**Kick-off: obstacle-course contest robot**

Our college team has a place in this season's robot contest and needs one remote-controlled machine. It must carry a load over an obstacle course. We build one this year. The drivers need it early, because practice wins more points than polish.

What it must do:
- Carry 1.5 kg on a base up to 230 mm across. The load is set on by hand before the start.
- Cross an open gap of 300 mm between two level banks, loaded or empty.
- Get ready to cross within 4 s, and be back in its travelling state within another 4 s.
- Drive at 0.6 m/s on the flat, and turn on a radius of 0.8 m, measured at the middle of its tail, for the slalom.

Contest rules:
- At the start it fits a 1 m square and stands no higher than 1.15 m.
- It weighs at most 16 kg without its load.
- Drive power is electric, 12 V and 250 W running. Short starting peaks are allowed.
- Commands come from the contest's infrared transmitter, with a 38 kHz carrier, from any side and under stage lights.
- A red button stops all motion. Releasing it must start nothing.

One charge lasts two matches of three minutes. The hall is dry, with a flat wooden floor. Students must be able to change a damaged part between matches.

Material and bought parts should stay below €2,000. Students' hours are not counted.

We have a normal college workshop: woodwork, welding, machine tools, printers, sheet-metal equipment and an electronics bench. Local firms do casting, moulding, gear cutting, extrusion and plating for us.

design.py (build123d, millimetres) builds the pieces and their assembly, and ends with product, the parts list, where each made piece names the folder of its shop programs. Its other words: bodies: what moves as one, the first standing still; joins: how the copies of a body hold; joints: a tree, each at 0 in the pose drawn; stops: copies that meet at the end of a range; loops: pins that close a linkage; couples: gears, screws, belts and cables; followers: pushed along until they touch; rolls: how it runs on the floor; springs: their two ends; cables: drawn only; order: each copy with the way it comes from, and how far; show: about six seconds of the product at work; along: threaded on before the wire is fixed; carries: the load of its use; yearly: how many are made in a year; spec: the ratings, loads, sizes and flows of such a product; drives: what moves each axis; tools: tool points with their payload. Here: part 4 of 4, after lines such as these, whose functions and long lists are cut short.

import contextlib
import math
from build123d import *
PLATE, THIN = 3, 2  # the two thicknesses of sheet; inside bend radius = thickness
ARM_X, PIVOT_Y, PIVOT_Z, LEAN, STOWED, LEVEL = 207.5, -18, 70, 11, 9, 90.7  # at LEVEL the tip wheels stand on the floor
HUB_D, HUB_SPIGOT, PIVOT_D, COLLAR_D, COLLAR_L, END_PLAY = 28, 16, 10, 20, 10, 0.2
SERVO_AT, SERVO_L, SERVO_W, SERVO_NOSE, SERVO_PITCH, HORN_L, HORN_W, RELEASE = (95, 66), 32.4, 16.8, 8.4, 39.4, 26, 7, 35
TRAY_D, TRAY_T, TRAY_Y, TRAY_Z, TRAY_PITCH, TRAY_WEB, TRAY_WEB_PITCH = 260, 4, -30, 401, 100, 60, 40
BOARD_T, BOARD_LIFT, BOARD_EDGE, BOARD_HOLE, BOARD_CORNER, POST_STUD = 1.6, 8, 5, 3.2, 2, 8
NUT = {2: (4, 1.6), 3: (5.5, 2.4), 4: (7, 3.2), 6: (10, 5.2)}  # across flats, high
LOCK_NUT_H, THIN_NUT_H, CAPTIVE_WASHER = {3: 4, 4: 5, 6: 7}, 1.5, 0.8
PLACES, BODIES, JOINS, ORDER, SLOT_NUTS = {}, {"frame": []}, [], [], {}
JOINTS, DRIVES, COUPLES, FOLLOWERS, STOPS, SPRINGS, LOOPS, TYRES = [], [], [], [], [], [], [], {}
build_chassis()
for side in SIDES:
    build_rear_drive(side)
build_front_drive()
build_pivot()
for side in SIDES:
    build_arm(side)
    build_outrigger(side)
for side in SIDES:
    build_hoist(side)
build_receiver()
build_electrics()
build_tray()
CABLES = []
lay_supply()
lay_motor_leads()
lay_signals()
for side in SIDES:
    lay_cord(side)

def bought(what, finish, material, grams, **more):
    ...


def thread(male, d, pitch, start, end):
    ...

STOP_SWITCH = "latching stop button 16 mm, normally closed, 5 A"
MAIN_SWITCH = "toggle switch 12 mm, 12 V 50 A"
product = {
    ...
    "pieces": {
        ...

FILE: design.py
        "Buffer": bought("rubber buffer 12 x 10 with M4 stud", "black rubber", "rubber", 3, threads=[thread(True, 4, 0.7, (0, 0, 0), (0, 0, -10))]),
        "Pawl spring": bought("extension spring 0.5 x 5 x 25 with eyes, 0.2 N/mm", "steel", "spring steel", 1),
        "Bearing inner ring": {"bought": "BEARING 698"},
        "Bearing outer ring": {"bought": "BEARING 698"},
        "Head bearing inner ring": {"bought": "BEARING 6901"},
        "Head bearing outer ring": {"bought": "BEARING 6901"},
        "Collar": bought("shaft collar 10 x 20 x 10, M4", "steel", "steel", 18, threads=[thread(False, 4, 0.7, (COLLAR_D / 2, 0, COLLAR_L / 2), (PIVOT_D / 2, 0, COLLAR_L / 2))]),
        "Drive battery": bought("NiMH stick pack, 10 sub-C cells, 12 V 3.3 Ah, 40 A", "#d8b23c plastic", "steel", 620),
        "Logic battery": bought("NiMH pack with resettable fuse, 6 AA cells, 7.2 V 2 Ah", "#6e2a22 plastic", "steel", 170),
        "Drive strap": bought("hook-and-loop strap 20 x 200", "#b99a2a plastic", "fabric", 3),
        "Logic strap": bought("hook-and-loop strap 25 x 150", "#e0b238 plastic", "fabric", 3),
        "Tape": bought("vinyl tape 19 mm", "#e6c850 plastic", "PVC", 1, flexible=True),
        **dict.fromkeys(("Arm cable tie", "Mast cable tie", "Root cable tie", "Post cable tie"), bought("cable tie 2.5 x 100", "#d9d9d4 plastic", "PA6", 0.2)),
        "Can cable tie": bought("cable tie 2.5 x 150", "#d9d9d4 plastic", "PA6", 0.3),
        "Cable bushing": bought("nylon snap bushing for a 19 mm hole", "black plastic", "PA6", 1),
        "Mast cap": bought("ribbed plug for square tube 15 x 15", "#d9d9d4 plastic", "HDPE", 1),
        "Pack plug": bought("XT60 plug and socket in a screw-down holder, 60 A", "#e0b238 plastic", "PA6", 10),
        "Board post": bought("hexagon spacer M3 x 8, male and female", "brass", "brass", 1.5,
                             threads=[thread(True, 3, 0.5, (0, 0, 0), (0, 0, -POST_STUD)), thread(False, 3, 0.5, (0, 0, BOARD_LIFT), (0, 0, BOARD_LIFT - 6))]),
        "Bus bar": bought("bus bar, 6 screw terminals, 12 V 60 A", "black plastic", "PA6", 40),
        "Fuse holder": bought("blade fuse holder with 25 A fuse", "black plastic", "PA6", 30),
        "Stop fuse": bought("blade fuse holder with 1 A fuse", "black plastic", "PA6", 30),
        "Fuse block": bought("blade fuse block, 5 ways, 12 V 60 A, with four 15 A fuses and one of 3 A", "black plastic", "PA6", 70),
        "Relay": bought("car relay with diode, coil 12 V 1.8 W, contact 70 A", "black plastic", "PA6", 38),
        "Stop switch": bought(STOP_SWITCH, "black plastic", "PA6", 16, threads=[thread(True, 16, 1, (0, 0, 8), (0, 0, -THIN))]),
        "Stop button": bought(STOP_SWITCH, "#c0281e plastic", "PA6", 6),
        "Stop nut": bought("panel nut M16 x 1", "steel", "steel", 3, threads=[thread(False, 16, 1, (0, 0, 0), (0, 0, 2.5))]),
        "Main switch": bought(MAIN_SWITCH, "black plastic", "PA6", 24, threads=[thread(True, 12, 1, (0, 0, 8), (0, 0, -THIN))]),
        "Main toggle": bought(MAIN_SWITCH, "chrome", "brass", 4),
        "Main nut": bought("panel nut M12 x 1", "steel", "steel", 2, threads=[thread(False, 12, 1, (0, 0, 0), (0, 0, 2.5))]),
        "Lens": bought("infrared window dome 18 mm", "#aebfdc plastic", "acrylic", 1),
        "Receiver eye": bought("infrared sensor 38 kHz, 5 V, in a black dome for an 8 mm hole, 120 degrees wide, with lead and XH plug", "#33373a plastic", "PC", 2),
        **{name: {"bought": ("ISO4762 " if " M2" in name else "ISO7380 ") + name.split()[-1], "finish": "zinc steel"} for name in PLACES if name.startswith("Screw")},
        **{name: {"bought": standard + name.split()[-1], "finish": "zinc steel"} for name in PLACES for start, standard in (
            ("Countersunk screw", "ISO10642 "), ("Tapping screw", "TAPPING "), ("Set screw", "ISO4026 "), ("Thin nut", "ISO4035 "), ("Nut", "ISO4032 "),
            ("Lock nut", "ISO10511 "), ("Washer", "ISO7089 ")) if name.startswith(start)},
        "Wide washer M4": bought("large washer ISO 7093 M4, 12 x 1", "zinc steel", "steel", 0.8),
        "Wide washer M5": bought("large washer ISO 7093 M5, 15 x 1.2", "zinc steel", "steel", 1.4),
        "Slot nut": bought("slot nut M3 with sprung ball, for 15 mm profile", "zinc steel", "steel", 0.9, threads=[thread(False, 3, 0.5, (0, 0, 0), (0, 0, NUT[3][1]))]),
        **{f"Sems screw M3x{length}": bought(f"button head screw M3x{length} with captive {washer}", "zinc steel", "steel", grams,
                                            threads=[thread(True, 3, 0.5, (0, 0, 0), (0, 0, CAPTIVE_WASHER - length))])
           for length, washer, grams in ((8, "spring washer", 0.7), (20, "washer 9 x 0.8", 1.5), (25, "washer 9 x 0.8", 1.7), (40, "washer 9 x 0.8", 2.4))},
    },
    "bodies": BODIES,
    "joins": JOINS,
    "joints": JOINTS,
    "loops": LOOPS,
    "couples": COUPLES,
    "followers": FOLLOWERS,
    "stops": STOPS,
    "springs": SPRINGS,
    "drives": DRIVES,
    "rolls": {"along": [0, -1, 0], "wheels": [[name, TYRES[name]] for name in ("left rear wheel", "right rear wheel", "front wheel")]},
    "tools": [{"on": "Tray-1", "at": [0, TRAY_Y, TRAY_Z + TRAY_T], "payload_kg": 1.5}],
    "carries": [{"on": ["Tray-1"], "newtons": 15}],
    "cables": CABLES,
    "order": ORDER,
    "show": [{"move": {"left release": RELEASE, "right release": RELEASE}, "seconds": 0.4},
             {"move": {"left arm": LEVEL - LEAN, "right arm": LEVEL - LEAN}, "seconds": 2.7},
             {"move": {"left release": 0, "right release": 0}, "seconds": 0.3},
             {"move": {"roll": 400, "left tip wheel": 480, "right tip wheel": 480}, "seconds": 1.2},
             {"move": {"left release": RELEASE, "right release": RELEASE}, "seconds": 0.3},
             {"move": {"left arm": 0, "right arm": 0}, "seconds": 2.7},
             {"move": {"steering crank": 35, "left release": 0, "right release": 0}, "seconds": 0.4},
             {"move": {"steering crank": -35}, "seconds": 0.5},
             {"move": {"steering crank": 0}, "seconds": 0.3}],
    "spec": {"grams": 13500, "volts": 12, "watts": 250},
}
